We build bagging lines for cement, fertiliser and animal feed, and our customers still stack the filled bags by hand.
We need a palletizing robot arm, complete with its bag gripper, to stand at the end of each line.

1. Handle loosely filled 50 kg bags of paper or woven plastic, up to 650 mm long, 420 to 470 mm wide and 100 to 200 mm thick, without tearing them or squeezing them out of shape.
2. Set a bag's centre down anywhere from 1.5 to 2.1 m from the swing axis, from a pallet deck 150 mm above the floor to the top layer of a 1.6 m stack.
3. Serve conveyors and pallets spread over at least 270° around it.
4. Stack 360 bags an hour with a typical swing of 100° between conveyor and pallet.
5. Take bags from roller chutes, with a roller every 80 mm, that slope by up to 15° in any direction.
6. Accept other tools on an ISO 9409-1-125-6-M10 face.
7. Keep hold of the bag, and stay where it is, if power or air fails.
8. If the swing drive trips at full speed with a bag on and the arm stretched, the machine must still stop just beyond its travel.
9. Weigh no more than 1.9 t with its gripper. Our forklift sets it in place; its forks are 120 × 45 mm and spread to 1.2 m over their outsides.
10. Turn with nothing behind the swing axis reaching further than 1.2 m.
11. Work in a dusty hall on 400 V, 12 kVA and air at 6 bar. The control cabinet stands apart.
12. We expect to build 200 a year.

Our works cuts, bends, welds, machines, grinds and paints metal. Outside we can call on foundries, die casters, forges, moulders, extruders, spring makers, gear cutters, heat treaters, platers and printing bureaus.

---

**A bag carried from below**

Clamping a 50 kg bag between plates at a friction of 0.3 needs 490 / (2 × 0.3) = 820 N a side, which deforms a loose bag. Suction leaks through woven cloth and dust. So the gripper is a fork: two jaws of ten 14.3 mm stainless tines at 80 mm pitch, which pass between the chute's rollers and close under the bag.

Each jaw turns about 40° on a 63 mm air cylinder. Open, the tine tips lie outside the side plates, so the plates strip the bag off. If half the bag hung on the tips, it would push a jaw open with 245 N × 0.12 m = 29 N m; the cylinder holds it shut with 1,870 N × 0.05 m = 93 N m. A third cylinder presses a plate on the bag for the swing; half its 480 N on the tips would add another 29 N m.

The side plates stand 479 mm apart. Each jaw slides 8 mm in or 25 mm out, taking its cylinder along. The gripper weighs about 67 kg, so the wrist carries 117 kg.

**Reaching the near row and the top layer**

A four-axis arm with levelling rods would stack well, but keeps the bag level and cannot meet a sloping chute. I use six driven axes.

The shoulder lies 1,000 mm up and 200 mm ahead of the swing axis. The lower arm is 900 mm long; the forearm is 1,735 mm, its roll axis 220 mm above the elbow. The bag's centre hangs 795 mm below the wrist. At pallet level the wrist is about 1.06 m up and covers 1.30 to 2.73 m. For the top layer it is 2.40 m up and still reaches 2.41 m.

**Keeping the forearm's weight off the lower arm's drive**

With a motor at the elbow, the shoulder drive would hold the moment of the whole stretched arm: about 4.2 kN m for the lower arm and what hangs at its end, plus 3.6 kN m for the forearm and load. A parallel link separates them. Both 4.5 kW motors sit on the turret's cheeks, each with a 185:1 reducer rated at 3.1 kN m. One turns the lower arm (J2), the other a 500 mm crank that moves the forearm through a rear link (J3).

J3 sees 150 kg at 1.75 m and about 106 kg at 1.0 m: 3.6 kN m. Three 38 kg steel weights, 0.74 m out on the crank, return 0.8, leaving 2.8 kN m.

J2's 4.2 kN m is still too much. With the arm 65° forward, a counterweight on a 0.5 m tail lies 0.45 m behind the axis; to return 2.9 kN m it would weigh 650 kg and break the mass limit. Two spring balancers do it instead: at 65° forward each pulls 7 kN on a 0.21 m lever, 2.9 kN m together, leaving 1.3. At 52° back the load is about 3.6 kN m and the springs give 1.1, leaving 2.5. Both ends stay under the rating.

**Swinging a stretched arm, and stopping it**

The stretched, loaded arm holds 2,450 J at 90°/s, so its inertia is about 1,990 kg m². The J1 motor, 3.8 kW, drives through a 27:81 gear pair and a 60:1 reducer: 15 N m × 180 × 0.8 gives the rated 2.1 kN m. At 3.0 kN m a 100° swing takes 2.2 s; two in a 10 s cycle average 1.9 kN m (root mean square). A 430 × 600 mm crossed roller ring carries the turret.

Beyond ±147° a finger on the turret meets a steel tube 83 mm long, which folds at about 55 kN over 57 mm: 3.1 kJ. A 68 mm tube would fold over 47 mm and take 2.6 kJ, all of it used up by the arm's 2,450 J and the 130 J of the motor's own rotor at 2,700 rpm. Rubber would throw the arm back. The tube is spent after one hit and is replaced with its block.

**A light forearm and three wrist axes**

The forearm is a 220 mm aluminium tube with 11 mm walls. In iron with the same walls, the tube alone would weigh some 39 kg more and bring J3 to 3.07 of its 3.1 kN m.

J4 rolls it through 150:1, rated at 980 N m. Swinging at 1.5 rad/s² pushes the hanging load sideways with about 320 N m. The roll bearing lies 125 mm ahead of the reducer's own, so 3.8 kN m at rest puts 30 kN on it.

J5 uses a belt and a 150:1 reducer, 196:1 in all, rated at 780 N m. With the flange down the load hangs under its axis. J6 has 81:1 and 320 N m for a bag and gripper of roughly 9 kg m².

**Castings and cut plate for 200 robots**

Die-casting tools do not pay at this number, and sand casting gives hollow boxes that welding would have to build from many plates. Turret, lower arm, crank, link and elbow are ductile iron; base and table are grey iron. Forearm, fork and wrist are A356-T6. Castings get draft, core openings and raised pads, so only their seats and holes are machined. The two shoulder seats are bored in one holding to bring both reducers into line.

Pins are turned and ground. Sheet covers and most gripper plates are laser cut; beams and jaw shafts are sawn from bar. Motors with brakes and encoders, reducers, bearings, seals, cylinders and valves are bought.

**Lifting by the shoulders**

A rectangular steel tube stands outside each shoulder, 178 × 76 mm inside. Two 12.7 mm ribs hold it. With the fork at the tube's outer side and the weight shared evenly, each rib carries 4.1 kN × 0.30 m = 1.24 kN m, or 120 MPa at its root.

The ribs share evenly when the centre of mass lies midway between them, in line with the shoulder axis. So the robot is shipped and lifted in one pose, which the brakes hold: swing at zero, lower arm 5° back, forearm level, gripper down, no bag. Ahead of the axis, forearm, wrist and gripper then pull with 100 kg at 1.75 m and 106 kg at 1.0 m, 2.8 kN m. Behind it the counterweights pull with 0.8, crank and link with 0.3, the leaning arm with 0.4, and base, turret and J1 drive with 1.2, 2.7 kN m together. The difference puts the centre about 6 mm off. Even 50 mm off, one rib would carry three quarters of its pair's load: 180 MPa, half the yield of S355.

**Cables that twist, loop and wind**

Eight lines enter at the back, loop under the base's floor and rise through a lined pipe on the J1 axis. Their 0.97 m between clamps takes 147° each way. One sleeve crosses J2; the lines then run inside the lower arm and past the elbow, those for J5 and J6 on through the hollow J4 drive. The J6 leads lie in a flat coil that J5 winds. Gripper air and signals run outside in a conduit that slides in two clips.

**Assembly and service**

Ring, table and J1 drive go on the base, then the turret. Lower arm and crank are hoisted in together, and the reducers enter through the cheeks. Elbow, link, weights and balancers follow, then forearm, wrist, harness and gripper. The J1 motor lifts out through a hatch, the encoder cells change from outside, and two jack screws set a balancer's length so that it slides off its pins.

**Check against the brief**

1. Bags: met for size, with 463 to 529 mm between the side plates and 87 to 286 mm under the press plate; bag damage to be tested.
2. Reach: met, 1.30 to 2.34 m over the whole height, even with the wrist 0.1 m higher at the top layer to clear bags already laid.
3. Swing: met, 294°.
4. Rate: to be tested; the swings leave 5.6 s for lifting and gripping.
5. Sloping chutes: met by J4 and J5 while the forearm rises no more than 15° above level, which covers chutes at conveyor height; above that J5 reaches its end.
6. Tool face: met, six M10 on a 125 mm circle with an 80 mm pilot and a 10 mm dowel hole.
7. Failure: the J2 brake holds 35 N m × 185 = 6.5 kN m, more than the unsprung load. The valves keep their position and a check valve traps the air; leakage to be tested.
8. Overrun: met by estimate, 55 kN × 57 mm = 3.1 kJ against 2.6 kJ with the motor's own rotor, but only with the drive dead. A crush test must prove it.
9. Mass: met by estimate, 1.67 t. The pockets take the forks at 1.13 m or more over their outsides; balance on them is to be tested. Before any lift the arm must stand in its lifting pose; over one rib alone, the 120 MPa would double.
10. Tail: met, 1.07 m with the arm fully back.
11. Dust: the connector panel and the turret's covers have gaskets. The base's bottom cover has none, so it is bedded in sealant, and discs of sintered bronze over its three drain holes let water seep out and hold dust back. The wrist covers seal only on milled faces. To be tested, as is the 12 kVA with several axes accelerating.
12. Volume: met by the choice of processes.

Some weak spots stay open. With the arms 25° apart, J3's peak torque pulls 33 kN through the link, above the hub bearing's static 29 kN if the reducer took no share. That share must be worked out before release; if it is too small, the controller must hold J3 to 6.1 kN m there, or the bearing must grow. A level tool would ask about 765 of J5's rated 780 N m, so speeding it up must draw on the peak of 1,900 N m, for short spells only. The wrist axes, both ends of J3's range and J2's rearward end have no hard stops. For J2 and J3 that is a miss and can't stay, as an arm that runs on could crush someone: both need buffered stops on the turret before release. I still have to work out the energy that each must take at full speed, and seats for them that crank, weights, link and harness clear. The model doesn't have these stops yet. The conduit does not allow J4, J5 and J6 at their ends together; the ranges that it does allow have yet to be found and put into the controller. The jaws open about 0.2 m beyond the side plates, so beside a bag already laid they must open above it, and the new bag drops by its own thickness plus 34 mm, as the tines are 14 mm thick and their tips dip 20 mm in opening: up to 0.23 m. Filled bags must be dropped from that height first; if they split or shift, the jaws must be changed to draw their tines out level.

design.py (build123d, millimetres) builds the pieces and their assembly, and ends with product, the parts list, where each made piece names the folder of its shop programs. Its other words: bodies: what moves as one, the first standing still; joins: how the copies of a body hold; joints: a tree, each at 0 in the pose drawn; stops: copies that meet at the end of a range; loops: pins that close a linkage; couples: gears, screws, belts and cables; springs: their two ends; cables: drawn only; order: each copy with the way it comes from, and how far; show: about six seconds of the product at work; stands: false if it is held, hung or bolted down; mounted: what a wall, door or bench holds; bends: pressed aside as the other moves; yearly: how many are made in a year; spec: the ratings, loads, sizes and flows of such a product; drives: what moves each axis; tools: tool points with their payload; unit: two parts of one bought reducer or screw. Part 1 of 6:

FILE: design.py
"""Six-axis palletizing robot with a parallel link, two spring balancers and a fork gripper for bags. It faces -x;"near" is its left side, -y."""

import math
from collections import namedtuple
from functools import cache

from build123d import *


# ---------------------------------------------------------------- kinds of sizes
Holes = namedtuple("Holes", "kind at spots d depth through sink")  # "at" is the face that is drilled, its z out of the metal
Turned = namedtuple("Turned", "outside inside start lead_in", defaults=((), 0, 0.8))  # steps (diameter, length) up the z axis
Motor = namedtuple("Motor", "frame flange pilot circle bolt shaft shaft_l body_l cap cap_l end_screw plug")
Reducer = namedtuple("Reducer", "flange flange_t body body_l carrier out spigot case_holes carrier_holes hub")
Bearing = namedtuple("Bearing", "bore outer width")
Taper = namedtuple("Taper", "bore outer width cone_w cup_w corner roller rollers angle lean apex reach")  # as on the data sheet

# ISO 4762: pitch, clearance hole, head, key, counterbore
METRIC = {3: (0.5, 3.4, 5.5, 2.5, 6.5), 4: (0.7, 4.5, 7, 3, 8), 5: (0.8, 5.5, 8.5, 4, 10), 6: (1, 6.6, 10, 5, 11), 8: (1.25, 9, 13, 6, 15),
          10: (1.5, 11, 16, 8, 18), 12: (1.75, 13.5, 18, 10, 20), 16: (2, 17.5, 24, 14, 26), 20: (2.5, 22, 30, 17, 33)}
TAP_DRILL = {3: 2.5, 4: 3.3, 5: 4.2, 6: 5, 8: 6.8, 10: 8.5, 12: 10.2, 16: 14, 20: 17.5}
KEYS = {16: (5, 2, 2.3), 24: (8, 3, 3.3), 35: (10, 3, 3.3), 85: (22, 3, 3.1)}  # DIN 6885 by shaft, the last of low form: width, key over the shaft, keyway in the hub
WASHERS = {10: Bearing(10.5, 20, 2), 12: Bearing(13, 24, 2.5), 16: Bearing(17, 30, 3)}  # ISO 7089, 300 HV
END_WASHERS = {6: Bearing(6.6, 22, 2), 8: Bearing(9, 28, 3)}  # ISO 7094
UP = (Align.CENTER, Align.CENTER, Align.MIN)
DOWN = (Align.CENTER, Align.CENTER, Align.MAX)
FLIP = Rot(180, 0, 0)
TO_X, TO_MINUS_X, TO_Y, TO_MINUS_Y = Rot(0, 90, 0), Rot(0, -90, 0), Rot(-90, 0, 0), Rot(90, 0, 0)  # where z points
DRAFT = 1.5
LEAN = math.tan(math.radians(DRAFT))


def z(height):
    return Pos(0, 0, height)


def polar(radius, angle):
    return radius * math.cos(math.radians(angle)), radius * math.sin(math.radians(angle))


def circle(diameter, count, first=0.0):
    return [polar(diameter / 2, first + 360 * k / count) for k in range(count)]


def grid(xs, ys):
    return [(x, y) for x in xs for y in ys]


def both(value):
    return -value, value


def tapped(at, spots, size, depth, through=0):
    return Holes("tap", at, tuple(spots), size, depth, through, 0)


def clear(at, spots, size, through, sink=0):
    return Holes("clear", at, tuple(spots), size, through, through, sink)


def plain(at, spots, diameter, through):
    return Holes("plain", at, tuple(spots), diameter, through, through, 0)


def reamed(at, spots, diameter, through):
    return Holes("ream", at, tuple(spots), diameter, through, through, 0)


def blind(at, spots, diameter, depth):
    return Holes("plain", at, tuple(spots), diameter, depth, 0, 0)


def for_washers(at, spots, size, through, sink=0):
    return Holes("washer", at, tuple(spots), size, through, through, sink)


def spot_faces(holes, depth):
    """Flat seats for the heads of M8 screws round these holes."""
    return clear(holes.at, holes.spots, 8, depth, depth)


def witness_mark(at):
    """Two of these stand in line at an axis's zero, well within one turn of its motor; the encoder gives the rest."""
    return blind(at, [(0, 0)], 3, 1.5)


def from_both_sides(middle, half, spots, diameter, through):
    """Holes in line through two walls."""
    return [plain(middle * z(half), spots, diameter, through), plain(middle * FLIP * z(half), [(x, -y) for x, y in spots], diameter, through)]


# ---------------------------------------------------------------- axes and pose
SHOULDER_OUT, SHOULDER_UP = 200, 1000
ARM_L, CRANK_L, ROLL_UP, FOREARM_L, FLANGE_DOWN = 900, 500, 220, 1735, 200
ARM_BACK, FOREARM_UP, TOOL_TURN = 52, 18, 5
BETWEEN_ARMS = 90 - ARM_BACK + FOREARM_UP
SHOULDER = Pos(-SHOULDER_OUT, 0, SHOULDER_UP) * TO_MINUS_Y  # x back, y up, z to the near side
CHEEKS = [SHOULDER * Rot(0, 180, 0), SHOULDER]  # J2, J3: z outward
ARM = SHOULDER * Rot(0, 0, 90 - ARM_BACK)
CRANK = SHOULDER * Rot(0, 0, -FOREARM_UP)
ELBOW = ARM * Pos(ARM_L, 0) * Rot(0, 0, -BETWEEN_ARMS) * Rot(0, 180, 0)  # x along the forearm, y up, z to the far side
ROLL = ELBOW * Pos(0, ROLL_UP)
FORK = ROLL * Pos(FOREARM_L, 0)
WRIST = FORK * Rot(0, 0, -FOREARM_UP) * TO_Y  # x forward, y to the near side, z up
GRIPPER = WRIST * z(-FLANGE_DOWN) * Rot(0, 0, 180 + TOOL_TURN)

# ---------------------------------------------------------------- motors, reducers, bearings
LARGE_MOTOR = Motor(176, 18, 114.3, 200, 12, 35, 70, 297, 150, 60, 12, 28)
MIDDLE_MOTOR = Motor(130, 12, 110, 145, 8, 24, 40, 280, 105, 45, 8, 22)
SMALL_MOTOR = Motor(90, 10, 80, 100, 6, 16, 50, 165, 78, 45, 6, 16)
MOTOR_PILOT_H, SOCKET_H = 4, 12
SHAFT_SHOULDER, SHAFT_STEP, END_GAP = 5, 3, 1  # a shaft's shoulder, from the flange and in radius; the shaft ends short of the hub that its end screw clamps
# Reducers: z = 0 is the flange's seat, the motor side is +z, the output face lies "out" below it
J1_GEAR = Reducer(350, 24, 280, 110, 240, 130, 100, clear(FLIP, circle(318, 12), 12, 24), tapped(z(-130) * FLIP, circle(180, 8, 22.5), 16, 26), 85)
SHOULDER_GEAR = Reducer(310, 16, 250, 70, 200, 84, 100, clear(z(16), circle(282, 16, 11.25), 12, 16), clear(z(14), circle(150, 8, 22.5), 16, 98, 34), 50)
J4_GEAR = Reducer(222, 16, 180, 70, 150, 80, 80, clear(z(16), circle(202, 8, 180)[1:], 10, 16), clear(z(14), circle(112, 6, 30), 12, 94, 34), 85)
J5_GEAR = Reducer(222, 24, 180, 24, 150, 32, 60, clear(z(24), circle(202, 8, 22.5), 10, 24), clear(z(22), circle(112, 6, 30), 12, 54, 14), 16)
J6_GEAR = Reducer(156, 45, 120, 3, 100, 5, 30, clear(FLIP, circle(137, 8, 22.5), 8, 45, 12), tapped(z(-5) * FLIP, circle(62, 8), 8, 16), 28)
SPIGOT_H, CASE_FIT_L, CASE_RELIEF = 5, 25, 5
PRESS, K5, N7 = 0.07, 0.01, 0.02  # interference: pins; shafts in bearings; bearing seats and gears
SNUG, SLIP, REGISTER = 0.04, 0.02, 0.04  # interference of bushes; play of what slides on by hand; play of pilots
FLOAT = 0.5  # along an axis that another bearing locates
MODULE, PINION_TEETH, CENTRE_TEETH, GEAR_W, GEAR_EDGE, BACKLASH = 2, 27, 81, 20, 0.5, 0.1  # first stage of J1 and J4
GEAR_APART = MODULE * (PINION_TEETH + CENTRE_TEETH) / 2
GEAR_UP, GEAR_ROOM_H, GEAR_ROOM_D, PINION_ROOM_D, GEAR_CASE_H = 10, 36, 174, 62, 60  # above the reducer's flange
PINION_L, PINION_SINK = GEAR_CASE_H - SHAFT_SHOULDER - GEAR_UP, GEAR_CASE_H - MIDDLE_MOTOR.shaft_l - END_GAP - GEAR_UP
PINION = Turned([(MODULE * (PINION_TEETH + 2), GEAR_W), (44, PINION_L - GEAR_W)], [(33, PINION_SINK), (MIDDLE_MOTOR.shaft, PINION_L - PINION_SINK)], lead_in=GEAR_EDGE)
# The centre gear slides over the key of the reducer's input onto its collar; a circlip in the gear's recess holds it
CENTRE_HUB_L, CIRCLIP_PLAY = 14, 0.2
CIRCLIP, CIRCLIP_GROOVE_W, CIRCLIP_EDGE, CIRCLIP_GAP, CIRCLIP_EYE = Bearing(81.5, 97, 3), 3.15, 5.3, 10, 3.5  # DIN 471, 85 x 3
CENTRE_GEAR = Turned([(MODULE * (CENTRE_TEETH + 2), GEAR_W)], [(108, GEAR_W - CENTRE_HUB_L), (J1_GEAR.hub, CENTRE_HUB_L)], lead_in=GEAR_EDGE)
CIRCLIP_UP = GEAR_UP + CENTRE_HUB_L + CIRCLIP_PLAY
INPUT_UP = CIRCLIP_UP + CIRCLIP.width + CIRCLIP_EDGE
PIPE_D, PIPE_STOCK, PIPE_WALL, PIPE_L, SLEEVE_BORE = 60, 60.325, 3, 172, 66
PIPE_FOOT, PIPE_GRIP = -96, 18  # its shoulder in the reducer's carrier, from the top of the flange
PIPE = Turned([(PIPE_STOCK, PIPE_L)], [(PIPE_STOCK - 2 * PIPE_WALL, PIPE_L)])
LINER, LINER_TAPER, LINER_MOUTH = Bearing(51, 54.2, 115), 2.1, 3  # lines a cable pipe; its mouth has this radius
SLEW_RING, SLEW_RACE, SLEW_CIRCLE, SLEW_STEP = Bearing(430, 600, 50), 522, 570, 4  # the only bearing of J1: its reducer has none of its own
LINK_BEARING = Taper(45, 85, 20.75, 19, 16, 1.5, 9.4, 19, 14.931, 13.06, -129.426, 143.826)  # 30209
ELBOW_BEARING = Taper(70, 125, 26.25, 24, 21, 2, 12.9, 20, 15.996, 14.144, -179.922, 199.5)  # 30214
HUB_BEARING, ROLL_BEARING, WRIST_BEARING = Bearing(55, 100, 21), Bearing(150, 210, 25), Bearing(60, 95, 18)  # 6211, CRBH15025, 6012
EYE_BEARING = Bearing(35, 55, 25)  # GE35 UK-2RS
PIPE_SEAL, INPUT_SEAL, J6_SEAL = Bearing(PIPE_D, 80, 8), Bearing(50, 72, 8), Bearing(28, 40, 7)
LINK_SEAL, ELBOW_SEAL, ELBOW_COVER = Bearing(60, 85, 8), Bearing(85, 125, 12), Bearing(0, 110, 10)
SHEET = 1.9
GASKET_T, GASKET_GAP = 3, 2  # closed-cell EPDM under each cover of the 400 V rooms, free and squeezed
MASTER_PIN = 8  # at the zero of J1, J2 and J3 a gauge pin passes through a reamed hole in both links
# The trunk from the panel to the turret: signals in the middle, six power leads and air round them. A split clamp grips it at each end of its twisting length
TRUNK, TRUNK_SPOTS = (18, 9, 11, 13, 11, 13, 9, 12), [(0, 0), *circle(33, 7, 116)]
CLAMP_T, TRUNK_CLAMP_OUTLINE = 16, (72, 76, 4, 0, 11)
TRUNK_CLAMP_HOLES = clear(z(CLAMP_T), grid(both(26), [40]), 6, CLAMP_T)
# The upper harness: J4, J6 and J5, each power and encoder, then the gripper's signals and air. It crosses J2 in a sleeve of PUR hose with a wire helix;
# a split frame at each end holds the sleeve, and seals and grips the lines
HARNESS, HARNESS_SPOTS = (11, 7, 9, 7, 9, 7, 7, 8), [(0, 0), *(circle(23, 7)[k] for k in (6, 5, 4, 2, 3, 1, 0))]
ENTRY_SIZE, ENTRY_OPENING, LOOP_D, ENTRY_COLLAR = (84, 56, CLAMP_T), (42, 42, 18), 35, (46, 14)
ENTRY_HOLES = clear(z(CLAMP_T), grid(both(34), [0]), 5, CLAMP_T)

# ---------------------------------------------------------------- base and table
BASE_TOP, BASE_PARTING, FOOT_TOP, DRUM_D, WELL_D = 222, 5, 42, 632, 500
FOOT_OUTLINE = [(-380, -340, 60), (400, -340, 80), (540, -190, 60), (540, 190, 60), (400, 340, 80), (-380, 340, 60)]
FOOT_PADS, FOOT_PAD_D = grid(both(305), both(265)), 130
REAR_BOX_X, REAR_BOX_HALF, REAR_BOX_TOP, BASE_WALL = 560, 122, 172, 20
TUNNEL_HALF, TUNNEL_TOP, REAR_ROOM_X = 88, 62, 335
TABLE_SEAT = BASE_TOP + SLEW_STEP + SLEW_RING.width
TABLE_UNDER, TABLE_D, TABLE_RIM_T, TABLE_PILOT, PILOT_PLAY = TABLE_SEAT - 10, 520, 14, 386, 0.2
TABLE_TOP, TURRET_FOOT = TABLE_UNDER + GEAR_CASE_H, TABLE_SEAT + TABLE_RIM_T
J1_SEAT = TABLE_UNDER - J1_GEAR.flange_t
FLOOR_TOP, FLOOR_T, PAD_H = J1_SEAT - J1_GEAR.out, 40, 4
GEAR_CASE_OUTLINE = [(0, 0, 116), (-GEAR_APART - 51, 51, 17), (-GEAR_APART - 51, -51, 17)]
PANEL_SEAT = Pos(REAR_BOX_X, 0, BASE_PARTING) * Rot(0, -DRAFT, 0) * z(82) * Plane.YZ.location  # milled
PANEL, SILL = PANEL_SEAT * z(GASKET_GAP), (26, 14)  # the sill closes the seat below: depth, height
BASE_CLAMP = Pos(REAR_ROOM_X - 30, 0) * Rot(0, DRAFT, 0) * z(34) * Plane.YZ.location  # across the mouth of the cable way
TRUNK_LOOP, TRUNK_LOOP_UP = [(235, 0), (150, -160), (0, -160), (0, 0)], 31  # the trunk's slack under the floor
PANEL_SIZE, PANEL_T = (226, 163), 3.04
POWER_AT, POWER_FLANGE, POWER_CUTOUT, SOCKET_BACK = (-16, -46), (140, 43, 4), (112, 36), 22  # bulkhead housing of size 24 B
POWER_HOLES = clear(z(POWER_FLANGE[2]), grid(both(65), both(16)), 4, POWER_FLANGE[2])
PANEL_SOCKETS = [(-3, 38, 36), (72, -46, 20), (9, 0, 14)]  # signal, air, grease for J1: x, y, thread
BOARD_PLUGS = [(26, 0), (-26, 0)]  # from the cells, to the encoders
BOARD_AT, BOARD_SIZE, BOARD_T, STANDOFF_H, BOARD_SPOTS = Pos(-58, 20) * Rot(0, 0, -90), (80, 56), 1.6, 10, grid(both(35), both(23))
BATTERY_AT, BATTERY_SIZE, BATTERY_FLANGE, BATTERY_LID_H = Pos(55, 22) * Rot(0, 0, 90), (60, 58, 62), (88, 64, 3), 8
BATTERY_HOLES = clear(z(BATTERY_FLANGE[2]), grid(both(38), [0]), 4, BATTERY_FLANGE[2])
EARTH_HOLE = clear(z(PANEL_T), [(-17, -14)], 6, PANEL_T)  # the panel is left bare round it
# Two milled, unpainted bosses on a rib behind the panel: one takes the supply's earth core, the other the panel's strap
EARTH_FACE, EARTH_BOSS_D, EARTH_RIB = PANEL_SEAT * Pos(-52, 40, -80), 18, (68, 46, 8, -10, 8)
EARTH_TAPS = tapped(EARTH_FACE, grid(both(11), [0]), 6, 14)
EARTH_WASHER, EARTH_LUG, LUG_BARREL = Bearing(6.4, 11, 0.7), Bearing(6.5, 11, 1), (5.5, 9, 17)  # DIN 6798 A, DIN 46234; the barrel: diameter, from, to
PANEL_HOLES = clear(z(PANEL_T), [*grid(both(102), both(45)), *grid(both(50), both(75))], 6, PANEL_T)
PANEL_OPENING = (182, 134, 6, 0, -1)
PANEL_BOARD_HOLES = clear(BOARD_AT * z(PANEL_T), BOARD_SPOTS, 3, PANEL_T)
PANEL_BATTERY_HOLES = clear(BATTERY_AT * z(PANEL_T), BATTERY_HOLES.spots, 4, PANEL_T)
PANEL_POWER_HOLES = clear(Pos(*POWER_AT, PANEL_T), POWER_HOLES.spots, 4, PANEL_T)
BOTTOM, BOTTOM_D, BOTTOM_HALF = z(BASE_PARTING) * FLIP, 570, 114  # a sheet closes the cable way from below
BOTTOM_HOLES = clear(z(SHEET), [*circle(546, 6, 30), *grid((400, 530), both(104))], 5, SHEET)
WEEP_HOLES = plain(z(SHEET), grid((-200, 200, 480), [0]), 4, SHEET)
FOOT_HOLES = clear(z(FOOT_TOP), [(x + dx, y) for x, y in FOOT_PADS for dx in both(28)], 20, FOOT_TOP, 2)
SLEW_HOLES = clear(z(SLEW_RING.width), circle(SLEW_CIRCLE, 24, -7.5), 10, SLEW_RING.width, 11)
TURRET_FOOT_T = 26
TURRET_SPOTS = circle(480, 16, 123.75)  # the first six lie under the breast: their screws go up from below, through the base's floor
SEAT_CUTTER, SEAT_RING, SEAT_DEPTH = (125, 10), 446, 2  # a side mill (diameter, width) faces the seat of the other ten, outside this ring
TURRET_HOLES = clear(z(TURRET_FOOT + TURRET_FOOT_T - SEAT_DEPTH), TURRET_SPOTS[6:], 16, TURRET_FOOT_T - SEAT_DEPTH)
SEAT_PATH = [Vector(TURRET_HOLES.spots[k]).normalized() * (SEAT_RING + SEAT_CUTTER[0]) / 2 for k in (0, 4, -1)]
BREAST_TAPS = tapped(z(TURRET_FOOT) * FLIP, TURRET_SPOTS[:6], 16, TURRET_FOOT_T, TURRET_FOOT_T)
SLEW_TAPS = tapped(z(SLEW_STEP + SLEW_RING.width), TURRET_HOLES.spots, 16, 34)
SLEW_BREAST_HOLES = clear(z(SLEW_STEP) * FLIP, BREAST_TAPS.spots, 16, SLEW_RING.width)
ACCESS_HOLES = plain(z(FLOOR_TOP + PAD_H), BREAST_TAPS.spots, 25, FLOOR_T + 2 * PAD_H)
# J1's stop: at 147.5 degrees each way a finger on the turret's foot meets a steel tube, which folds up at about 55 kN over 57 mm and so takes the 2,450 J
# of the stretched, loaded arm at full speed; the stop is then renewed. Two sleeves key its block into the ring's counterbores, in steps of 15 degrees
SWING_FINGER, SWING_FINGER_UNDER = (45, 44, 3, -289.5), BASE_TOP + SLEW_RING.width + 4
SWING_ROOT, SWING_ROOT_UP = (30, 70, 4, -254), 3
SWING_BLOCK, SWING_BLOCK_RS, SWING_BLOCK_T = z(BASE_TOP + SLEW_RING.width), (271, 316), 50.8
SWING_TUBE, SWING_TUBE_WALL, SWING_TUBE_L, SWING_TUBE_TURN, SWING_TUBE_AT = 34.925, 2.5, 83, 20, (290.5, -45, 24)
SWING_ENDS = [Rot(0, 0, side * SWING_TUBE_TURN) * Pos(SWING_TUBE_AT[0], side * SWING_TUBE_AT[1], SWING_TUBE_AT[2]) * Rot(-90 * side, 0, 0) for side in both(1)]
SWING_BLOCK_HOLES = clear(z(SWING_BLOCK_T), SLEW_HOLES.spots[:2], 10, SWING_BLOCK_T)
SHEAR_SLEEVE = Turned([(METRIC[10][4] - 0.15, 21)], [(METRIC[10][1], 21)], start=-SLEW_HOLES.sink)
SHEAR_SLEEVE_SEATS = SWING_BLOCK_HOLES._replace(at=FLIP, sink=SLEW_HOLES.sink)
J1_MASTER = [(-SLEW_CIRCLE / 2, 0)]
LUG_MASTER = reamed(z(SWING_FINGER_UNDER) * FLIP, J1_MASTER, MASTER_PIN, TURRET_FOOT + TURRET_FOOT_T - SWING_FINGER_UNDER)
FLOOR_HOLES = clear(z(FLOOR_TOP - FLOOR_T) * FLIP, J1_GEAR.carrier_holes.spots, 16, FLOOR_T, 2)
DRAIN_HOLES = plain(z(FLOOR_TOP - PAD_H), circle(400, 6, 30), 10, FLOOR_T - PAD_H)
J1_GREASE_WAY = [(0, 90)]  # grease enters under the reducer and leaves above the gears
FLOOR_GREASE_TAP = tapped(z(FLOOR_TOP - FLOOR_T) * Rot(0, 180, 0), J1_GREASE_WAY, 8, 12, FLOOR_T)
BASE_HOLES = [FOOT_HOLES, FLOOR_HOLES, DRAIN_HOLES, ACCESS_HOLES, FLOOR_GREASE_TAP, tapped(z(BASE_TOP), SLEW_HOLES.spots, 10, 24), tapped(PANEL_SEAT, PANEL_HOLES.spots, 6, 13),
              tapped(BOTTOM, BOTTOM_HOLES.spots, 5, 12), tapped(BASE_CLAMP, TRUNK_CLAMP_HOLES.spots, 6, 16), EARTH_TAPS]
GEAR_MOTOR_SPOTS = [(x - GEAR_APART, y) for x, y in circle(MIDDLE_MOTOR.circle, 4, 45)]
GEAR_GREASE_TAPS = tapped(z(GEAR_CASE_H), grid([45], both(55)), 8, 12, GEAR_CASE_H - GEAR_ROOM_H)  # nipple and outlet
TABLE_DRAINS = plain(z(TURRET_FOOT + SPIGOT_H), circle(368, 6, 30), 8, TURRET_FOOT + SPIGOT_H - TABLE_UNDER)
TABLE_OUTLET = GEAR_GREASE_TAPS._replace(at=z(TABLE_TOP), spots=GEAR_GREASE_TAPS.spots[:1])
TABLE_HOLES = [clear(z(TURRET_FOOT), TURRET_SPOTS, 16, TABLE_RIM_T), tapped(z(TABLE_UNDER) * FLIP, J1_GEAR.case_holes.spots, 12, 19),
               tapped(z(TABLE_TOP), GEAR_MOTOR_SPOTS, 8, 15), TABLE_OUTLET, TABLE_DRAINS]

# ---------------------------------------------------------------- turret and shoulder
TURRET_FOOT_D, COLUMN_D, COLUMN_TOP_D, DECK, TURRET_WALL = 524, 426, 400, 850, 15
BREAST = [(385, -200, 140, 110), (420, -300, 178, 120), (520, -335, 188, 105), (650, -362, 193, 90), (780, -395, 196, 80), (DECK, -412, 197, 75)]  # z, front, half width, corner
BREAST_BACK = -20
SHELF = [(35, 600), (230, 538)]  # the sloping roof behind the cheeks: x, z
DECK_BACK, DECK_LIP, DECK_LIP_T = -130, 8, 20
FOOT_BOSS, FOOT_BOSS_TURN = (24, 32, 6, 254), -118  # on the rim of the foot
COLUMN_PORTS = [Rot(0, 0, a) * Pos(0, -212.3, 355) * TO_MINUS_Y for a in (-2, -9)]  # J1's grease outlet, and a thread for a drip cup
COLUMN_TAPS = [tapped(COLUMN_PORTS[0], [(0, 0)], 8, TURRET_WALL + 1, TURRET_WALL + 1), tapped(COLUMN_PORTS[1], [(0, 0)], 6, 8)]
CHEEK_IN, CHEEK_OUT, CHEEK_FACE, CHEEK_RING_IN, CHEEK_PAD_D = 146, 202, 206, 130, 316
CHEEK_OUTLINE = [(0, 0, 170), (-150, -150, 18), (-105, -200, 18), (218, -200, 18)]
ANCHOR = (40, 205)  # the balancers' lower pivot, from the shoulder axis
LUG_OUTLINE, LUG_PAD_D = [(-25, 120, 12), (105, 120, 12), (96, 258, 30), (-16, 258, 30)], 92
WINDOW_AT, WINDOW_SIZE, WINDOW_COVER, WINDOW_PAD, WINDOW_FACE = (66, -310), (76, 72), (112, 108), (140, 136), 204
BACK_SLOPE = math.degrees(math.atan2(DECK - SHELF[0][1], SHELF[0][0] - DECK_BACK))
MOTOR_HATCH_SEAT = Pos(DECK_BACK, 11, DECK) * Rot(0, BACK_SLOPE, 0) * Pos(143, 0, PAD_H)  # a milled rim; the J1 motor lifts out here
MOTOR_HATCH = MOTOR_HATCH_SEAT * z(GASKET_GAP)
MOTOR_HATCH_SIZE, MOTOR_OPENING, HARNESS_SIDE = (256, 240, 20), (224, 196, 20), 72  # the harness loops on the far side, clear of crank and link
HATCH_ENTRY = Pos(-62, HARNESS_SIDE - MOTOR_HATCH.position.Y, SHEET)
MOTOR_HATCH_HOLES = clear(z(SHEET), [*grid((-96, 0, 96), both(109)), *grid(both(120), both(42))], 6, SHEET)
HATCH_SLOPE = math.degrees(math.atan2(SHELF[0][1] - SHELF[1][1], SHELF[1][0] - SHELF[0][0]))
HATCH_SEAT = Pos(SHELF[0][0], 0, SHELF[0][1]) * Rot(0, HATCH_SLOPE, 0) * Pos(76, 0, PAD_H)  # a milled rim
HATCH = HATCH_SEAT * z(GASKET_GAP)
ROOF_TAP = tapped(HATCH_SEAT * z(-PAD_H), [(26, -130)], 8, TURRET_WALL + 1, TURRET_WALL + 1)  # for a cable holder; a screw closes it
ROOF_SPOT_FACE = spot_faces(ROOF_TAP, SEAT_DEPTH)
HATCH_SIZE, HATCH_OPENING, BLOCK_SIZE = (132, 196, 20), (96, 152, 20), (70, 130, 66)
HATCH_HOLES = clear(z(SHEET), [*grid(both(42), both(87)), *grid(both(57), both(32))], 6, SHEET)
HATCH_BLOCK_HOLES = clear(z(SHEET), grid([0], both(50)), 6, SHEET)
BLOCK_UNDER = z(-BLOCK_SIZE[2]) * FLIP
BLOCK_TAPS = [tapped(z(0), HATCH_BLOCK_HOLES.spots, 6, 12), tapped(BLOCK_UNDER, TRUNK_CLAMP_HOLES.spots, 6, 16)]
SEAL_WASHER = Bearing(6.7, 11, 1)  # under the two screws that pass the hatch inside its gasket
WINDOW_HOLES = clear(z(SHEET), grid(both(47), both(45)), 6, SHEET)
WINDOW_GLANDS = [(-17, 16, 20), (17, 16, 16)]  # power, encoder: x, y, thread
WINDOW_SEATS = [cheek * Pos(side * WINDOW_AT[0], WINDOW_AT[1], WINDOW_FACE) for cheek, side in zip(CHEEKS, both(1))]  # milled
WINDOWS = [seat * z(GASKET_GAP) for seat in WINDOW_SEATS]
ANCHORS = [cheek * Pos(side * ANCHOR[0], ANCHOR[1]) for cheek, side in zip(CHEEKS, both(1))]
BALANCER_SIDE = 286
EYE_SEAT = BALANCER_SIDE - EYE_BEARING.width / 2
PIN_END = EYE_SEAT + EYE_BEARING.width - 0.5
PIN_END_TAP = tapped(z(PIN_END), [(0, 0)], 12, 22)
ANCHOR_FLANGE_T, ANCHOR_SPIGOT, ANCHOR_SPIGOT_L = 12, 25, 20
ANCHOR_PIN = Turned([(ANCHOR_SPIGOT - REGISTER, ANCHOR_SPIGOT_L), (90, ANCHOR_FLANGE_T), (44, EYE_SEAT - CHEEK_FACE - ANCHOR_FLANGE_T), (EYE_BEARING.bore - SLIP, PIN_END - EYE_SEAT)], start=CHEEK_FACE - ANCHOR_SPIGOT_L)
ANCHOR_PIN_HOLES = clear(z(CHEEK_FACE + ANCHOR_FLANGE_T), circle(68, 4, 45), 10, ANCHOR_FLANGE_T)
KEEPER_T = 8
KEEPER = Turned([(40, 2), (66, KEEPER_T - 2)], [(13.5, KEEPER_T)])  # clamps the inner ring, and is wider than the eye's bore
J2_MASTER, J3_MASTER = (176, 4), (165, -45)  # in the lower arm, which stands upright at zero, and in the crank, which lies level
CHEEK_MASTERS = [reamed(SHOULDER * Rot(0, 0, 90) * Pos(*J2_MASTER) * FLIP * z(CHEEK_OUT), [(0, 0)], MASTER_PIN, CHEEK_OUT - CHEEK_IN),
                 reamed(SHOULDER * z(CHEEK_OUT), [J3_MASTER], MASTER_PIN, CHEEK_OUT - CHEEK_IN)]
CHEEK_TOOLING = from_both_sides(SHOULDER, CHEEK_OUT, [(90, 176), (150, -120), (-125, -125)], 8, CHEEK_OUT - CHEEK_IN)
ANCHOR_HOLES = [reamed(anchor * z(CHEEK_FACE), [(0, 0)], ANCHOR_SPIGOT, CHEEK_FACE - CHEEK_IN) for anchor in ANCHORS]
TURRET_WINDOW_TAPS = [tapped(seat, WINDOW_HOLES.spots, 6, 12, 40) for seat in WINDOW_SEATS]
TURRET_TAPS = [*(tapped(cheek * z(CHEEK_FACE), SHOULDER_GEAR.case_holes.spots, 12, 30) for cheek in CHEEKS),
               *(tapped(anchor * z(CHEEK_FACE), ANCHOR_PIN_HOLES.spots, 10, 22) for anchor in ANCHORS), tapped(HATCH_SEAT, HATCH_HOLES.spots, 6, 10),
               tapped(MOTOR_HATCH_SEAT, MOTOR_HATCH_HOLES.spots, 6, 10)]
PLATE_RIM_T, PLATE_H, SEAL_DOWN = 18, 36, 16
PLATE_SEAT = CHEEK_FACE + SHOULDER_GEAR.flange_t
MOTOR_PLATE = Turned([(310, PLATE_RIM_T), (240, PLATE_H - PLATE_RIM_T)], [(SHOULDER_GEAR.body, SPIGOT_H + 1), (INPUT_SEAL.bore + 12, PLATE_H - SEAL_DOWN - SPIGOT_H - 1),
                                                                          (INPUT_SEAL.outer, SEAL_DOWN - SPIGOT_H), (LARGE_MOTOR.pilot, SPIGOT_H)])
PLATE_HOLES = clear(z(PLATE_RIM_T), SHOULDER_GEAR.case_holes.spots, 12, PLATE_RIM_T)
PLATE_SCREWS = PLATE_HOLES._replace(spots=PLATE_HOLES.spots[2:6] + PLATE_HOLES.spots[8:])  # on hardened washers, 230 MPa; the other four bear on the S355 foot of the pocket
PLATE_TAPS = tapped(z(PLATE_H), circle(LARGE_MOTOR.circle, 4, 45), 12, 20)  # blind: the grease room lies behind
GREASE_TAPS = tapped(z(PLATE_H), circle(208, 2), 8, 12, PLATE_H - SPIGOT_H - 1)  # nipple and outlet
POCKET_W, POCKET_H, POCKET_WALL, POCKET_L = 190.5, 88.9, 6.35, 480
POCKET_IN, POCKET_UP, POCKET_AHEAD = 438, 98, 62
POCKET_HOLES = plain(Pos(0, POCKET_H / 2) * TO_Y, [*grid(both(52), [175]), *grid(both(38), (-90, -138, -186))], 14, POCKET_WALL)
BRACKET_T, BRACKET_OUTLINE = 19.05, [(-156, 12, 0), (156, 12, 0), (156, 70, 30), (112, 168, 12), (-112, 168, 12), (-156, 70, 30)]
RIB_X, RIB_T, RIB_ROOT, RIB_TIP, WEB_T = 99, 12.7, (74, 144), (107, 171), 6.35  # root and tip: heights from, to
BRACKET_SPOTS = PLATE_HOLES.spots[:2] + PLATE_HOLES.spots[6:8]
BRACKET_HOLES, BRACKET_HEAD_HOLES = clear(z(BRACKET_T), BRACKET_SPOTS, 12, BRACKET_T), plain(z(BRACKET_T), PLATE_HOLES.spots[2:6], 25, BRACKET_T)
RIB_L = POCKET_IN - PLATE_SEAT - PLATE_RIM_T - BRACKET_T
WEB_SLOPE = math.atan2(RIB_TIP[1] - RIB_ROOT[1], RIB_L)
DECK_BUFFER, DECK_BUFFER_X, STOP_LEAN = (50, 20, 10, 28), -382, 80  # it catches the lower arm at this lean ahead; squeezed flat, it takes 24 of the 32 mm that the springs have left
DECK_BUFFER_TAP = tapped(z(DECK), [(DECK_BUFFER_X, 0)], 10, TURRET_WALL, TURRET_WALL)

# ---------------------------------------------------------------- lower arm, crank, rear link
HUB_FACE, HUB_R, HUB_WALL, HUB_ROOM_R, CAST_BORE = CHEEK_FACE - SHOULDER_GEAR.out, 135, 42, 112, 93
# x along the arm, back, front, half width, corner
ARM_ROWS = [(0, -105, 118, 114, 22), (160, -105, 118, 116, 24), (300, -108, 126, 140, 28), (480, -108, 135, 164, 30), (640, -86, 137, 175, 30), (770, -54, 128, 178, 30), (ARM_L, -62, 84, 178, 24)]
ARM_WALL, EAR_R, EAR_IN, EAR_FACE, CROTCH = 12, 92, 114, 186, 770
CRANK_POCKET, CRANK_POCKET_FROM = [(-175, 75, 0), (-175, -175, 0), (400, -175, 0), (400, -72, 14), (0, 75, 0)], 8  # the crank swings here
STOP_FACE = [((SHOULDER * Rot(0, 0, 90 + STOP_LEAN)).inverse() * Pos(DECK_BUFFER_X + x, 0, DECK + DECK_BUFFER[1])).position for x in (-32, 24)]  # lies flat on the buffer
STOP_BOSS, STOP_BOSS_HALF = [(128, 100, 8), (300, 100, 8), (222, 190, 10), *((p.X, p.Y, 4) for p in STOP_FACE)], 32
STOP_BOSS_ROOM = [(139, 90, 0), (292, 90, 0), (220, 174, 4), (193, 154, 10), (144, 145, 4)]  # cored from inside the arm
ARM_ENTRY, ARM_ENTRY_PAD = Pos(190, -114, -HARNESS_SIDE) * TO_MINUS_Y, (120, 66, 24)
ARM_BUFFER_TAP = tapped(Pos(ARM_L / 2, -120, 32) * TO_MINUS_Y, [(0, 0)], 10, 25, 25)  # an eye of the rear link meets this buffer when the arms are 23 or 157 degrees apart
ARM_TOP_SLOT = (CROTCH, 30, 0, 80, 120, 170)
HOUSING_HALF, ELBOW_FLANGE_D, ELBOW_FLANGE_T, ELBOW_SHOULDER_D = 108, 140, 14, 104
SHIM_T = 0.76  # picked at assembly to preload the elbow bearings
ELBOW_CONE = HOUSING_HALF - ELBOW_SEAL.width - 2  # the cone's back, from the middle plane
ELBOW_PIN = Turned([(ELBOW_BEARING.bore + K5, ELBOW_BEARING.cone_w), (ELBOW_SEAL.bore - 0.07, EAR_FACE + SHIM_T - ELBOW_CONE), (ELBOW_FLANGE_D, ELBOW_FLANGE_T - SHIM_T), (60, 60),
                    (44, EYE_SEAT - EAR_FACE - ELBOW_FLANGE_T - 60), (EYE_BEARING.bore - SLIP, PIN_END - EYE_SEAT)], start=ELBOW_CONE - ELBOW_BEARING.cone_w)
ELBOW_PIN_HOLES = clear(z(EAR_FACE + ELBOW_FLANGE_T), circle(114, 6), 10, ELBOW_FLANGE_T - SHIM_T)
# Grease runs through the pin to the room behind an end cover, and out through the rollers and the seal
ELBOW_COVER_IN = 56
ELBOW_GREASE_WAY = blind(z(ELBOW_PIN.start) * FLIP, [(0, 0)], 16, 148)
ELBOW_GREASE_TAP = tapped(Rot(0, 0, 30) * Pos(30, 0, EAR_FACE + ELBOW_FLANGE_T + 12) * TO_X, [(0, 0)], 8, 10, 24)
EAR_FIT_L, EAR_RELIEF_D = 42, 92
EARS = [Pos(ARM_L, 0) * FLIP, Pos(ARM_L, 0)]
ARM_TAPS = [tapped(z(-HUB_FACE) * FLIP, SHOULDER_GEAR.carrier_holes.spots, 16, 30, HUB_WALL), *(tapped(ear * z(EAR_FACE), ELBOW_PIN_HOLES.spots, 10, 24) for ear in EARS),
            tapped(ARM_ENTRY, ENTRY_HOLES.spots, 5, ARM_WALL, ARM_WALL), ARM_BUFFER_TAP]
ARM_MASTER = reamed(Pos(*J2_MASTER, -HUB_FACE) * FLIP, [(0, 0)], MASTER_PIN, 20)
ARM_TOOLING = from_both_sides(z(0), EAR_FACE, grid((440, 700), (-20, 80)), 8, 50)  # hold the casting for milling, and later the harness ties
CRANK_HUB_IN, CRANK_HUB_R, WEB_IN, WEB_OUT = 12, 105, 76, 118
HUB_PIN_SEAT, HUB_PIN_FIT = 35, 29  # the pin stops on the shoulder at the end of this seat
HUB_PIN = Turned([(SHOULDER_GEAR.spigot + PRESS, HUB_PIN_FIT), (66, HUB_FACE + CRANK_HUB_IN - HUB_PIN_SEAT), (HUB_BEARING.bore + K5, HUB_BEARING.width + 1)],
                 start=HUB_PIN_SEAT - HUB_PIN_FIT - HUB_FACE)
CRANK_OUTLINE = [(0, 0, 66), (540, -150, -80), (660, -135, 25), (780, -55, 25), (770, 0, 20), (CRANK_L, 0, 54)]
LINK_W, LINK_GAP, LINK_EYE_R, PIN_BOSS_D, PIN_BOSS_T, PIN_SEAT = 70, 5, 58, 88, 60, 48
LINK_NEAR = -3  # the link's far face, toward the near side
PIN_BOSS_IN = LINK_NEAR + LINK_W + LINK_GAP
CRANK_PIN_FACE = Pos(CRANK_L, 0, PIN_BOSS_IN + PIN_BOSS_T)
LINK_ROWS = [(30, -40, 40, 26, 14), (150, -31, 31, 26, 16), (ARM_L / 2, -32, 32, 28, 18), (ARM_L - 150, -31, 31, 26, 16), (ARM_L - 30, -40, 40, 26, 14)]
LINK_CONE, LINK_SHOULDER_D = LINK_W / 2 - 10, 77
LOCK_NUT = Bearing(45, 65, 10)  # KM9, M45 x 1.5
PIN_HEAD_T, PIN_THREAD_L = 12, 16
PIN_GRIP = PIN_BOSS_T + LINK_GAP + LINK_W / 2 + LINK_CONE
LINK_PIN = Turned([(84, PIN_HEAD_T), (PIN_SEAT - SLIP, PIN_BOSS_T - 2), (LINK_BEARING.bore + K5, PIN_GRIP - PIN_BOSS_T + LOCK_NUT.width + 4 - PIN_THREAD_L),
                   (LOCK_NUT.bore - 0.1, PIN_THREAD_L)], start=-PIN_HEAD_T, lead_in=1.2)
LINK_PIN_HOLES = clear(z(-PIN_HEAD_T) * FLIP, circle(66, 4, 45), 8, PIN_HEAD_T)
LINK_PIN_TAP = tapped(z(PIN_GRIP + LOCK_NUT.width + 2), [(0, 0)], 12, 20)  # the pin slides into its boss, and a screw in here draws it through the cones
LINK_SPACER = Turned([(LINK_SEAL.bore, LINK_GAP + 10)], [(LINK_BEARING.bore + 0.1, LINK_GAP + 10)])
LINK_CAP_H = 22
LINK_CAP = Turned([(LINK_BEARING.outer - PILOT_PLAY / 2, 8), (100, LINK_CAP_H)], [(74, LINK_CAP_H), (0, 8)], start=-8)
LINK_CAP_TAP = tapped(z(LINK_CAP_H), [(0, 0)], 8, 8, 8)  # for the grease nipple
LINK_CAP_HOLES = clear(z(LINK_CAP_H), circle(92, 4, 45), 3, LINK_CAP_H)  # the cap slides in and is screwed down, so no press force runs through the bearings
LINK_TAPS = [tapped(eye * z(LINK_W / 2), LINK_CAP_HOLES.spots, 3, 9) for eye in (FLIP, Pos(ARM_L, 0))]
WEIGHT_OUTLINE, WEIGHT_T = [(622, -56, 10), (672, -188, 10), (736, -182, 10), (744, -130, 10), (846, -74, 10), (812, 52, 10), (690, 20, 10)], 152.4
WEIGHT_HOLES = clear(z(WEIGHT_T), [(680, -100), (762, -42)], 20, WEIGHT_T)
WEIGHT_TAPS = tapped(FLIP, [(x, -y) for x, y in WEIGHT_HOLES.spots], 20, 36)
WEIGHT_STUD_L, WEIGHT_STUD_IN = 400, 30
CRANK_TOOLING = plain(z(WEB_OUT), [*grid((150, 400), both(35)), (700, -40)], 8, WEB_OUT - WEB_IN)
LINK_TOOLING = plain(z(30), grid((75, ARM_L - 75), [0]), 8, 60)
CRANK_HOLES = [tapped(z(HUB_FACE), SHOULDER_GEAR.carrier_holes.spots, 16, 30), clear(z(WEB_OUT), WEIGHT_HOLES.spots, 20, WEB_OUT - WEB_IN),
               tapped(CRANK_PIN_FACE, LINK_PIN_HOLES.spots, 8, 16), reamed(z(WEB_OUT), [J3_MASTER], MASTER_PIN, WEB_OUT - WEB_IN)]

# ---------------------------------------------------------------- balancers: z runs from the elbow to the lower pivot
ELBOW_AT = polar(ARM_L, 90 - ARM_BACK)
BALANCER_L = math.dist(ELBOW_AT, ANCHOR)
BALANCER_SLOPE = math.degrees(math.atan2(ELBOW_AT[1] - ANCHOR[1], ELBOW_AT[0] - ANCHOR[0]))
BALANCERS = [SHOULDER * Pos(*ELBOW_AT, side) * Rot(0, 0, BALANCER_SLOPE) * TO_MINUS_X for side in both(BALANCER_SIDE)]
CAN_D, CAN_WALL, CAN_L, EYE_R, EYE_FOOT, EYE_T = 184.15, 5, 505, 43, 74, 25.4
EYE_RING_W, EYE_SHOULDER_D = 20, 50  # the eye's shoulder lies between its bearing's outer ring and the keeper
CAN_BORE, CAN_SEAT, HEAD_T, HEAD_SPIGOT, CAP_T, CAP_SPIGOT = CAN_D - 2 * CAN_WALL, 176, 8, 22, 12, 12
CAN = Turned([(CAN_D, CAN_L)], [(CAN_SEAT, HEAD_SPIGOT + 1), (CAN_BORE, CAN_L - HEAD_SPIGOT - CAP_SPIGOT - 2), (CAN_SEAT, CAP_SPIGOT + 1)], lead_in=0.5)
CAN_FROM = EYE_FOOT + HEAD_T
ROD_D, ROD_BORE, ROD_THREAD, GUIDE_D, GUIDE_L = 31.75, 19.05, 30, 15.875, 320
ROD_BUSH, GUIDE_BUSH = Bearing(31.85, 38.1, 25.4), Bearing(16, 22, 25)
CAN_HEAD = Turned([(CAN_D, HEAD_T), (CAN_SEAT - 0.4, HEAD_SPIGOT)], [(0, 12), (16, HEAD_T + HEAD_SPIGOT - 12)])
SPRING_PILOT_D, SPRING_PILOT_H = 94, 8
CAN_CAP = Turned([(SPRING_PILOT_D, SPRING_PILOT_H), (CAN_SEAT - 0.4, CAP_SPIGOT), (CAN_D, CAP_T)],
                 [(34, SPRING_PILOT_H + CAP_SPIGOT + CAP_T - ROD_BUSH.width), (ROD_BUSH.outer, ROD_BUSH.width)], start=-CAP_SPIGOT - SPRING_PILOT_H)
VENT_HOLES = plain(z(CAP_T), [(0, -32)], 5, CAP_T - CAN_CAP.start)
CAN_SCREW_WAYS = [z(HEAD_SPIGOT / 2) * Rot(0, 0, 30 + 60 * k) * TO_X for k in range(6)]
CAN_HOLES = [clear(way * z(CAN_D / 2), [(0, 0)], 8, CAN_WALL + 1) for way in CAN_SCREW_WAYS]
HEAD_TAPS = [tapped(z(HEAD_T) * way * z(CAN_SEAT / 2), [(0, 0)], 8, 18) for way in CAN_SCREW_WAYS]
# Two M12 x 130 screws in these threads push the piston out until the eyes meet their pins, to fit or remove a balancer; plugs then close them
JACK_TAPS = tapped(FLIP, circle(120, 2, 60), 12, HEAD_T + HEAD_SPIGOT, HEAD_T + HEAD_SPIGOT)
ROD_END, PISTON_ON, PISTON_T, PISTON_L, PISTON_NUT = 174, 8, 12, 30, Bearing(ROD_THREAD, 45, 7)  # KM6
ROD_THREAD_L = PISTON_ON + PISTON_L + 2
PISTON = Turned([(CAN_BORE - 4, PISTON_T), (SPRING_PILOT_D, PISTON_L - PISTON_T)], [(ROD_THREAD, PISTON_L)])
SPANNER_HOLES = plain(FLIP, circle(68, 2), 8, PISTON_L)
ROD_L = round(BALANCER_L - EYE_FOOT - ROD_END)
ROD_FROM = BALANCER_L - EYE_FOOT - ROD_L
GUIDE_BAR = Turned([(GUIDE_D, GUIDE_L)])
PULL_ROD = Turned([(ROD_THREAD, ROD_THREAD_L + 4), (ROD_D, ROD_L - ROD_THREAD_L - 4)], [(GUIDE_BUSH.outer, GUIDE_BUSH.width), (ROD_BORE, ROD_L - GUIDE_BUSH.width)], lead_in=0.3)
SPRING_FROM, SPRING_TO = ROD_FROM + PISTON_ON + PISTON_T, CAN_FROM + CAN_L - CAP_SPIGOT
# The tube guides the outer spring and the pilots the inner one. They give 7 kN together at full reach, and with ground ends are solid at 176 and 165
OUTER_SPRING, INNER_SPRING = (16, 168, 9, 515), (11, 118, 13, 462)  # wire, outside, active coils, free length
SPRING_WIRE = "EN 10270-2 FDSiCr, 1550 MPa"

# ---------------------------------------------------------------- elbow housing and J4
BARREL_BACK, BARREL_FRONT, BARREL_R = -106, 60, 126
BARREL_ROWS = [(BARREL_BACK, 118), (BARREL_BACK + 22, 118), (BARREL_BACK + 36, 112), (0, 116), (20, BARREL_R + 4), (BARREL_FRONT, BARREL_R + 4)]  # x, radius
KNUCKLE_OUTLINE, KNUCKLE_PAD_D = [(-96, -96, 80), (104, -96, 70), (104, 66, 12), (56, 74, 6), (56, 200, 12), (-96, 200, 12)], 150
KNUCKLE_ROOM, KNUCKLE_ROOM_HALF = [(-80, -80, 66), (88, -80, 56), (88, 52, 10), (26, 58, 6), (26, 100, 10), (-66, 100, 10), (-66, 60, 6), (-80, 50, 6)], 52
FRONT_WINDOW = (100, -14, 0, 60, 100, 116)  # it runs down into the knuckle's slot: the harness swings up into it as the arms fold
REAR_WINDOW, KNUCKLE_SLOT, NECK_ROOM = (-86, 0, -21, 84, 140, 54), (0, -92, 0, 240, 104, 100), (-18, 97, 0, 96, 42, 168)
TOP_LUG_HALF = 25
JUNCTION, JUNCTION_SIZE = Pos(-23, 368, TOP_LUG_HALF), (70, 50, 56)  # above the roll axis like the clips, so that the conduit winds as far either way
JUNCTION_HOLES = clear(z(JUNCTION_SIZE[2]), grid(both(24), [-14]), 6, JUNCTION_SIZE[2], JUNCTION_SIZE[2] - 8)
TAIL_IN = LINK_GAP - LINK_NEAR
TAIL_OUTLINE = [(-CRANK_L, 0, 52), (-122, -18, -28), (-90, -34, 0), (-74, -34, 0), (-74, 86, 0), (-120, 86, 0)]
TAIL_TIP, TAIL_RISE = 62, 5  # toward its root the tail thickens at this angle, into the knuckle's solid side wall
TAIL_BACK = Pos(-CRANK_L, 0, TAIL_TIP) * Rot(0, -TAIL_RISE, 0)
TAIL_PIN_FACE = Pos(-CRANK_L, 0, TAIL_IN + PIN_BOSS_T)
TAIL_FOOT = (40, 70, 5, -CRANK_L - 36)
# Two split clamps on the tail's inner face carry the harness above the sweep of the lower arm's back
TAIL_CLAMP_XS, TAIL_CLAMP_Y, TAIL_CLAMP_SIZE, TAIL_CLAMP_UP = (-112, -222), 40, (CLAMP_T, 62, 56), 33
TAIL_CLAMPS = [Pos(x, TAIL_CLAMP_Y, TAIL_IN + PAD_H) * FLIP for x in TAIL_CLAMP_XS]
TAIL_CLAMP_HOLES = clear(z(TAIL_CLAMP_SIZE[2]), grid([0], both(24)), 6, TAIL_CLAMP_SIZE[2])
SIDE_PAD, SIDE_PAD_FACE = (38, 40, ROLL_UP), 132  # diameter, x, y
NEAR_PAD = (86, -18, ROLL_UP + 10)
NEAR_PAD_TAPS = tapped(Pos(*NEAR_PAD[1:], -SIDE_PAD_FACE) * FLIP, grid([-18], both(22)), 8, 17)

NEAR_PAD_SPOT_FACES = spot_faces(NEAR_PAD_TAPS, SEAT_DEPTH)
TOP_LUG = [(-78, 316, 8), (30, 316, 8), (0, 394, 10), (-46, 394, 10)]
J4_SEAT = Pos(BARREL_BACK, ROLL_UP) * TO_MINUS_X * Rot(0, 0, 45)  # the motor lies low on the near side
SIDE_TOOLING = [plain(z(88), [(-420, 6), (-360, 14), (-300, 22), (-240, 30)], 8, 77), plain(z(TOP_LUG_HALF), [(-23, 380)], 8, 2 * TOP_LUG_HALF)]
END_TOOLING = [*from_both_sides(Pos(-20, 0) * TO_X, 76, [*grid((-72, -50), [93]), *grid((50, 72), [83])], 8, 44), plain(Pos(-62, 364) * TO_MINUS_X, grid(both(11), [0]), 8, 77)]
TOP_LUG_SPOT_FACES = spot_faces(END_TOOLING[-1], 8)  # the drill starts square on the lug's sloping back
HOUSING_HOLES = [tapped(J4_SEAT, J4_GEAR.case_holes.spots, 10, 20), tapped(JUNCTION, JUNCTION_HOLES.spots, 6, 15), tapped(TAIL_PIN_FACE, LINK_PIN_HOLES.spots, 8, 16),
                 NEAR_PAD_TAPS, witness_mark(Pos(BARREL_FRONT - 6, ROLL_UP, -BARREL_ROWS[-1][1]) * FLIP), *(tapped(at, TAIL_CLAMP_HOLES.spots, 6, 16) for at in TAIL_CLAMPS)]
GEAR_CASE_HOLES = for_washers(z(GEAR_CASE_H), J4_GEAR.case_holes.spots, 10, GEAR_CASE_H, 14)
GEAR_CASE_TAPS = tapped(z(GEAR_CASE_H), GEAR_MOTOR_SPOTS, 8, 15)
ROLL_FROM, ROLL_FLANGE_T, FOREARM_FROM, FOREARM_BORE = BARREL_BACK + J4_GEAR.out, 18, 94, 200
ROLL_NECK, ROLL_JOURNAL = FOREARM_FROM - ROLL_FLANGE_T - BARREL_FRONT, ROLL_BEARING.width + 2
ROLL_SHAFT = Turned([(ROLL_BEARING.bore - 2, BARREL_FRONT - ROLL_FROM - ROLL_JOURNAL), (ROLL_BEARING.bore + K5, ROLL_JOURNAL), (162, ROLL_NECK), (284, ROLL_FLANGE_T), (FOREARM_BORE - PILOT_PLAY / 2, SPIGOT_H)],
                    [(J4_GEAR.spigot, FOREARM_FROM + SPIGOT_H - ROLL_FROM)], start=ROLL_FROM)
ROLL_HOLES = clear(z(FOREARM_FROM - ROLL_FLANGE_T) * FLIP, circle(250, 12, 15), 10, ROLL_FLANGE_T)
ROLL_TAPS = tapped(z(ROLL_FROM) * FLIP, J4_GEAR.carrier_holes.spots, 12, 24)
ROLL_MARK = witness_mark(Pos(ROLL_SHAFT.outside[3][0] / 2, 0, FOREARM_FROM - ROLL_FLANGE_T + 6) * TO_X)

# ---------------------------------------------------------------- forearm and outriggers
FOREARM_TO, TUBE_R, TUBE_WALL, FRONT_WALL, FRONT_BORE, PAD_FACE = 1320, 110, 11, 22, 100, 120
FOREARM_ROWS = [(FOREARM_FROM, 145), (FOREARM_FROM + 24, 145), (FOREARM_FROM + 28, 138), (245, TUBE_R), (1190, TUBE_R), (1290, 92), (FOREARM_TO, 92)]  # x, radius
FOREARM_ROOM = [(FOREARM_FROM - 10, FOREARM_BORE / 2 - 3), (125, FOREARM_BORE / 2 - 3), (165, 110), (245, TUBE_R - TUBE_WALL), (1160, TUBE_R - TUBE_WALL), (1260, 84),
                (FOREARM_TO - FRONT_WALL, 84), (FOREARM_TO - FRONT_WALL, FRONT_BORE / 2 - 3), (FOREARM_TO + 10, FRONT_BORE / 2 - 3)]
NECK_ROWS = [(1150, -84, 84, 90, 60), (1210, -94, 94, 106, 52), (1270, -101, 101, 116, 32), (FOREARM_TO, -101, 101, 117, 28)]
COLLAR_ROWS = [(630, -96, 96, 96, 72), (700, -113, 113, 113, 54), (770, -113, 113, 113, 54), (850, -96, 96, 96, 72)]
FOREARM_PADS = [(365, 490, 40), (600, 800, 52), (1070, 1313, 54)]  # from, to, half height
POST_X, PROFILE, POST_FROM, POST_TO, BAR_UP, BAR_L, CLIP_SIDE = (765, 1298), 30, -60, 440, 402, 270, 95
POST_HOLES = clear(Pos(PROFILE / 2, 0, -POST_FROM) * TO_X, grid(both(28), [0]), 8, PROFILE)
POST_BAR_HOLE = clear(Pos(PROFILE / 2, 0, BAR_UP - POST_FROM) * TO_X, [(0, 0)], 8, PROFILE)
BAR_END_TAP = tapped(FLIP, [(0, 0)], 8, 22)
BAR_PIN, BAR_PIN_SPOTS = (4, 10), [(-11, -11), (11, 11)]  # two spring pins in the profiles' solid corners keep the bar from turning
BAR_PIN_HOLES = blind(FLIP, BAR_PIN_SPOTS, BAR_PIN[0], 7)
POST_PIN_HOLES = blind(Pos(-PROFILE / 2, 0, BAR_UP - POST_FROM) * TO_MINUS_X, BAR_PIN_SPOTS, BAR_PIN[0], 4)
BAR_CLIP_HOLE = clear(Pos(0, -PROFILE / 2, PAD_FACE + CLIP_SIDE) * TO_MINUS_Y, [(0, 0)], 8, PROFILE)
SLOT_MOUTH, SLOT_W, SLOT_LIP, SLOT_FLOOR = 8, 15, 2.2, 7.5  # slot 8 profile
CONDUIT_D, CLIP_UP = 28, 36
CLIP_TAP = tapped(FLIP, [(0, 0)], 8, 14)
FORK_SPOTS = circle(134, 8, 22.5)
FOREARM_REAR_TAPS = tapped(Pos(FOREARM_FROM, 0) * TO_MINUS_X, ROLL_HOLES.spots, 10, 25)
FOREARM_FRONT_TAPS = tapped(Pos(FOREARM_TO, 0) * TO_X, FORK_SPOTS, 12, FRONT_WALL, FRONT_WALL)
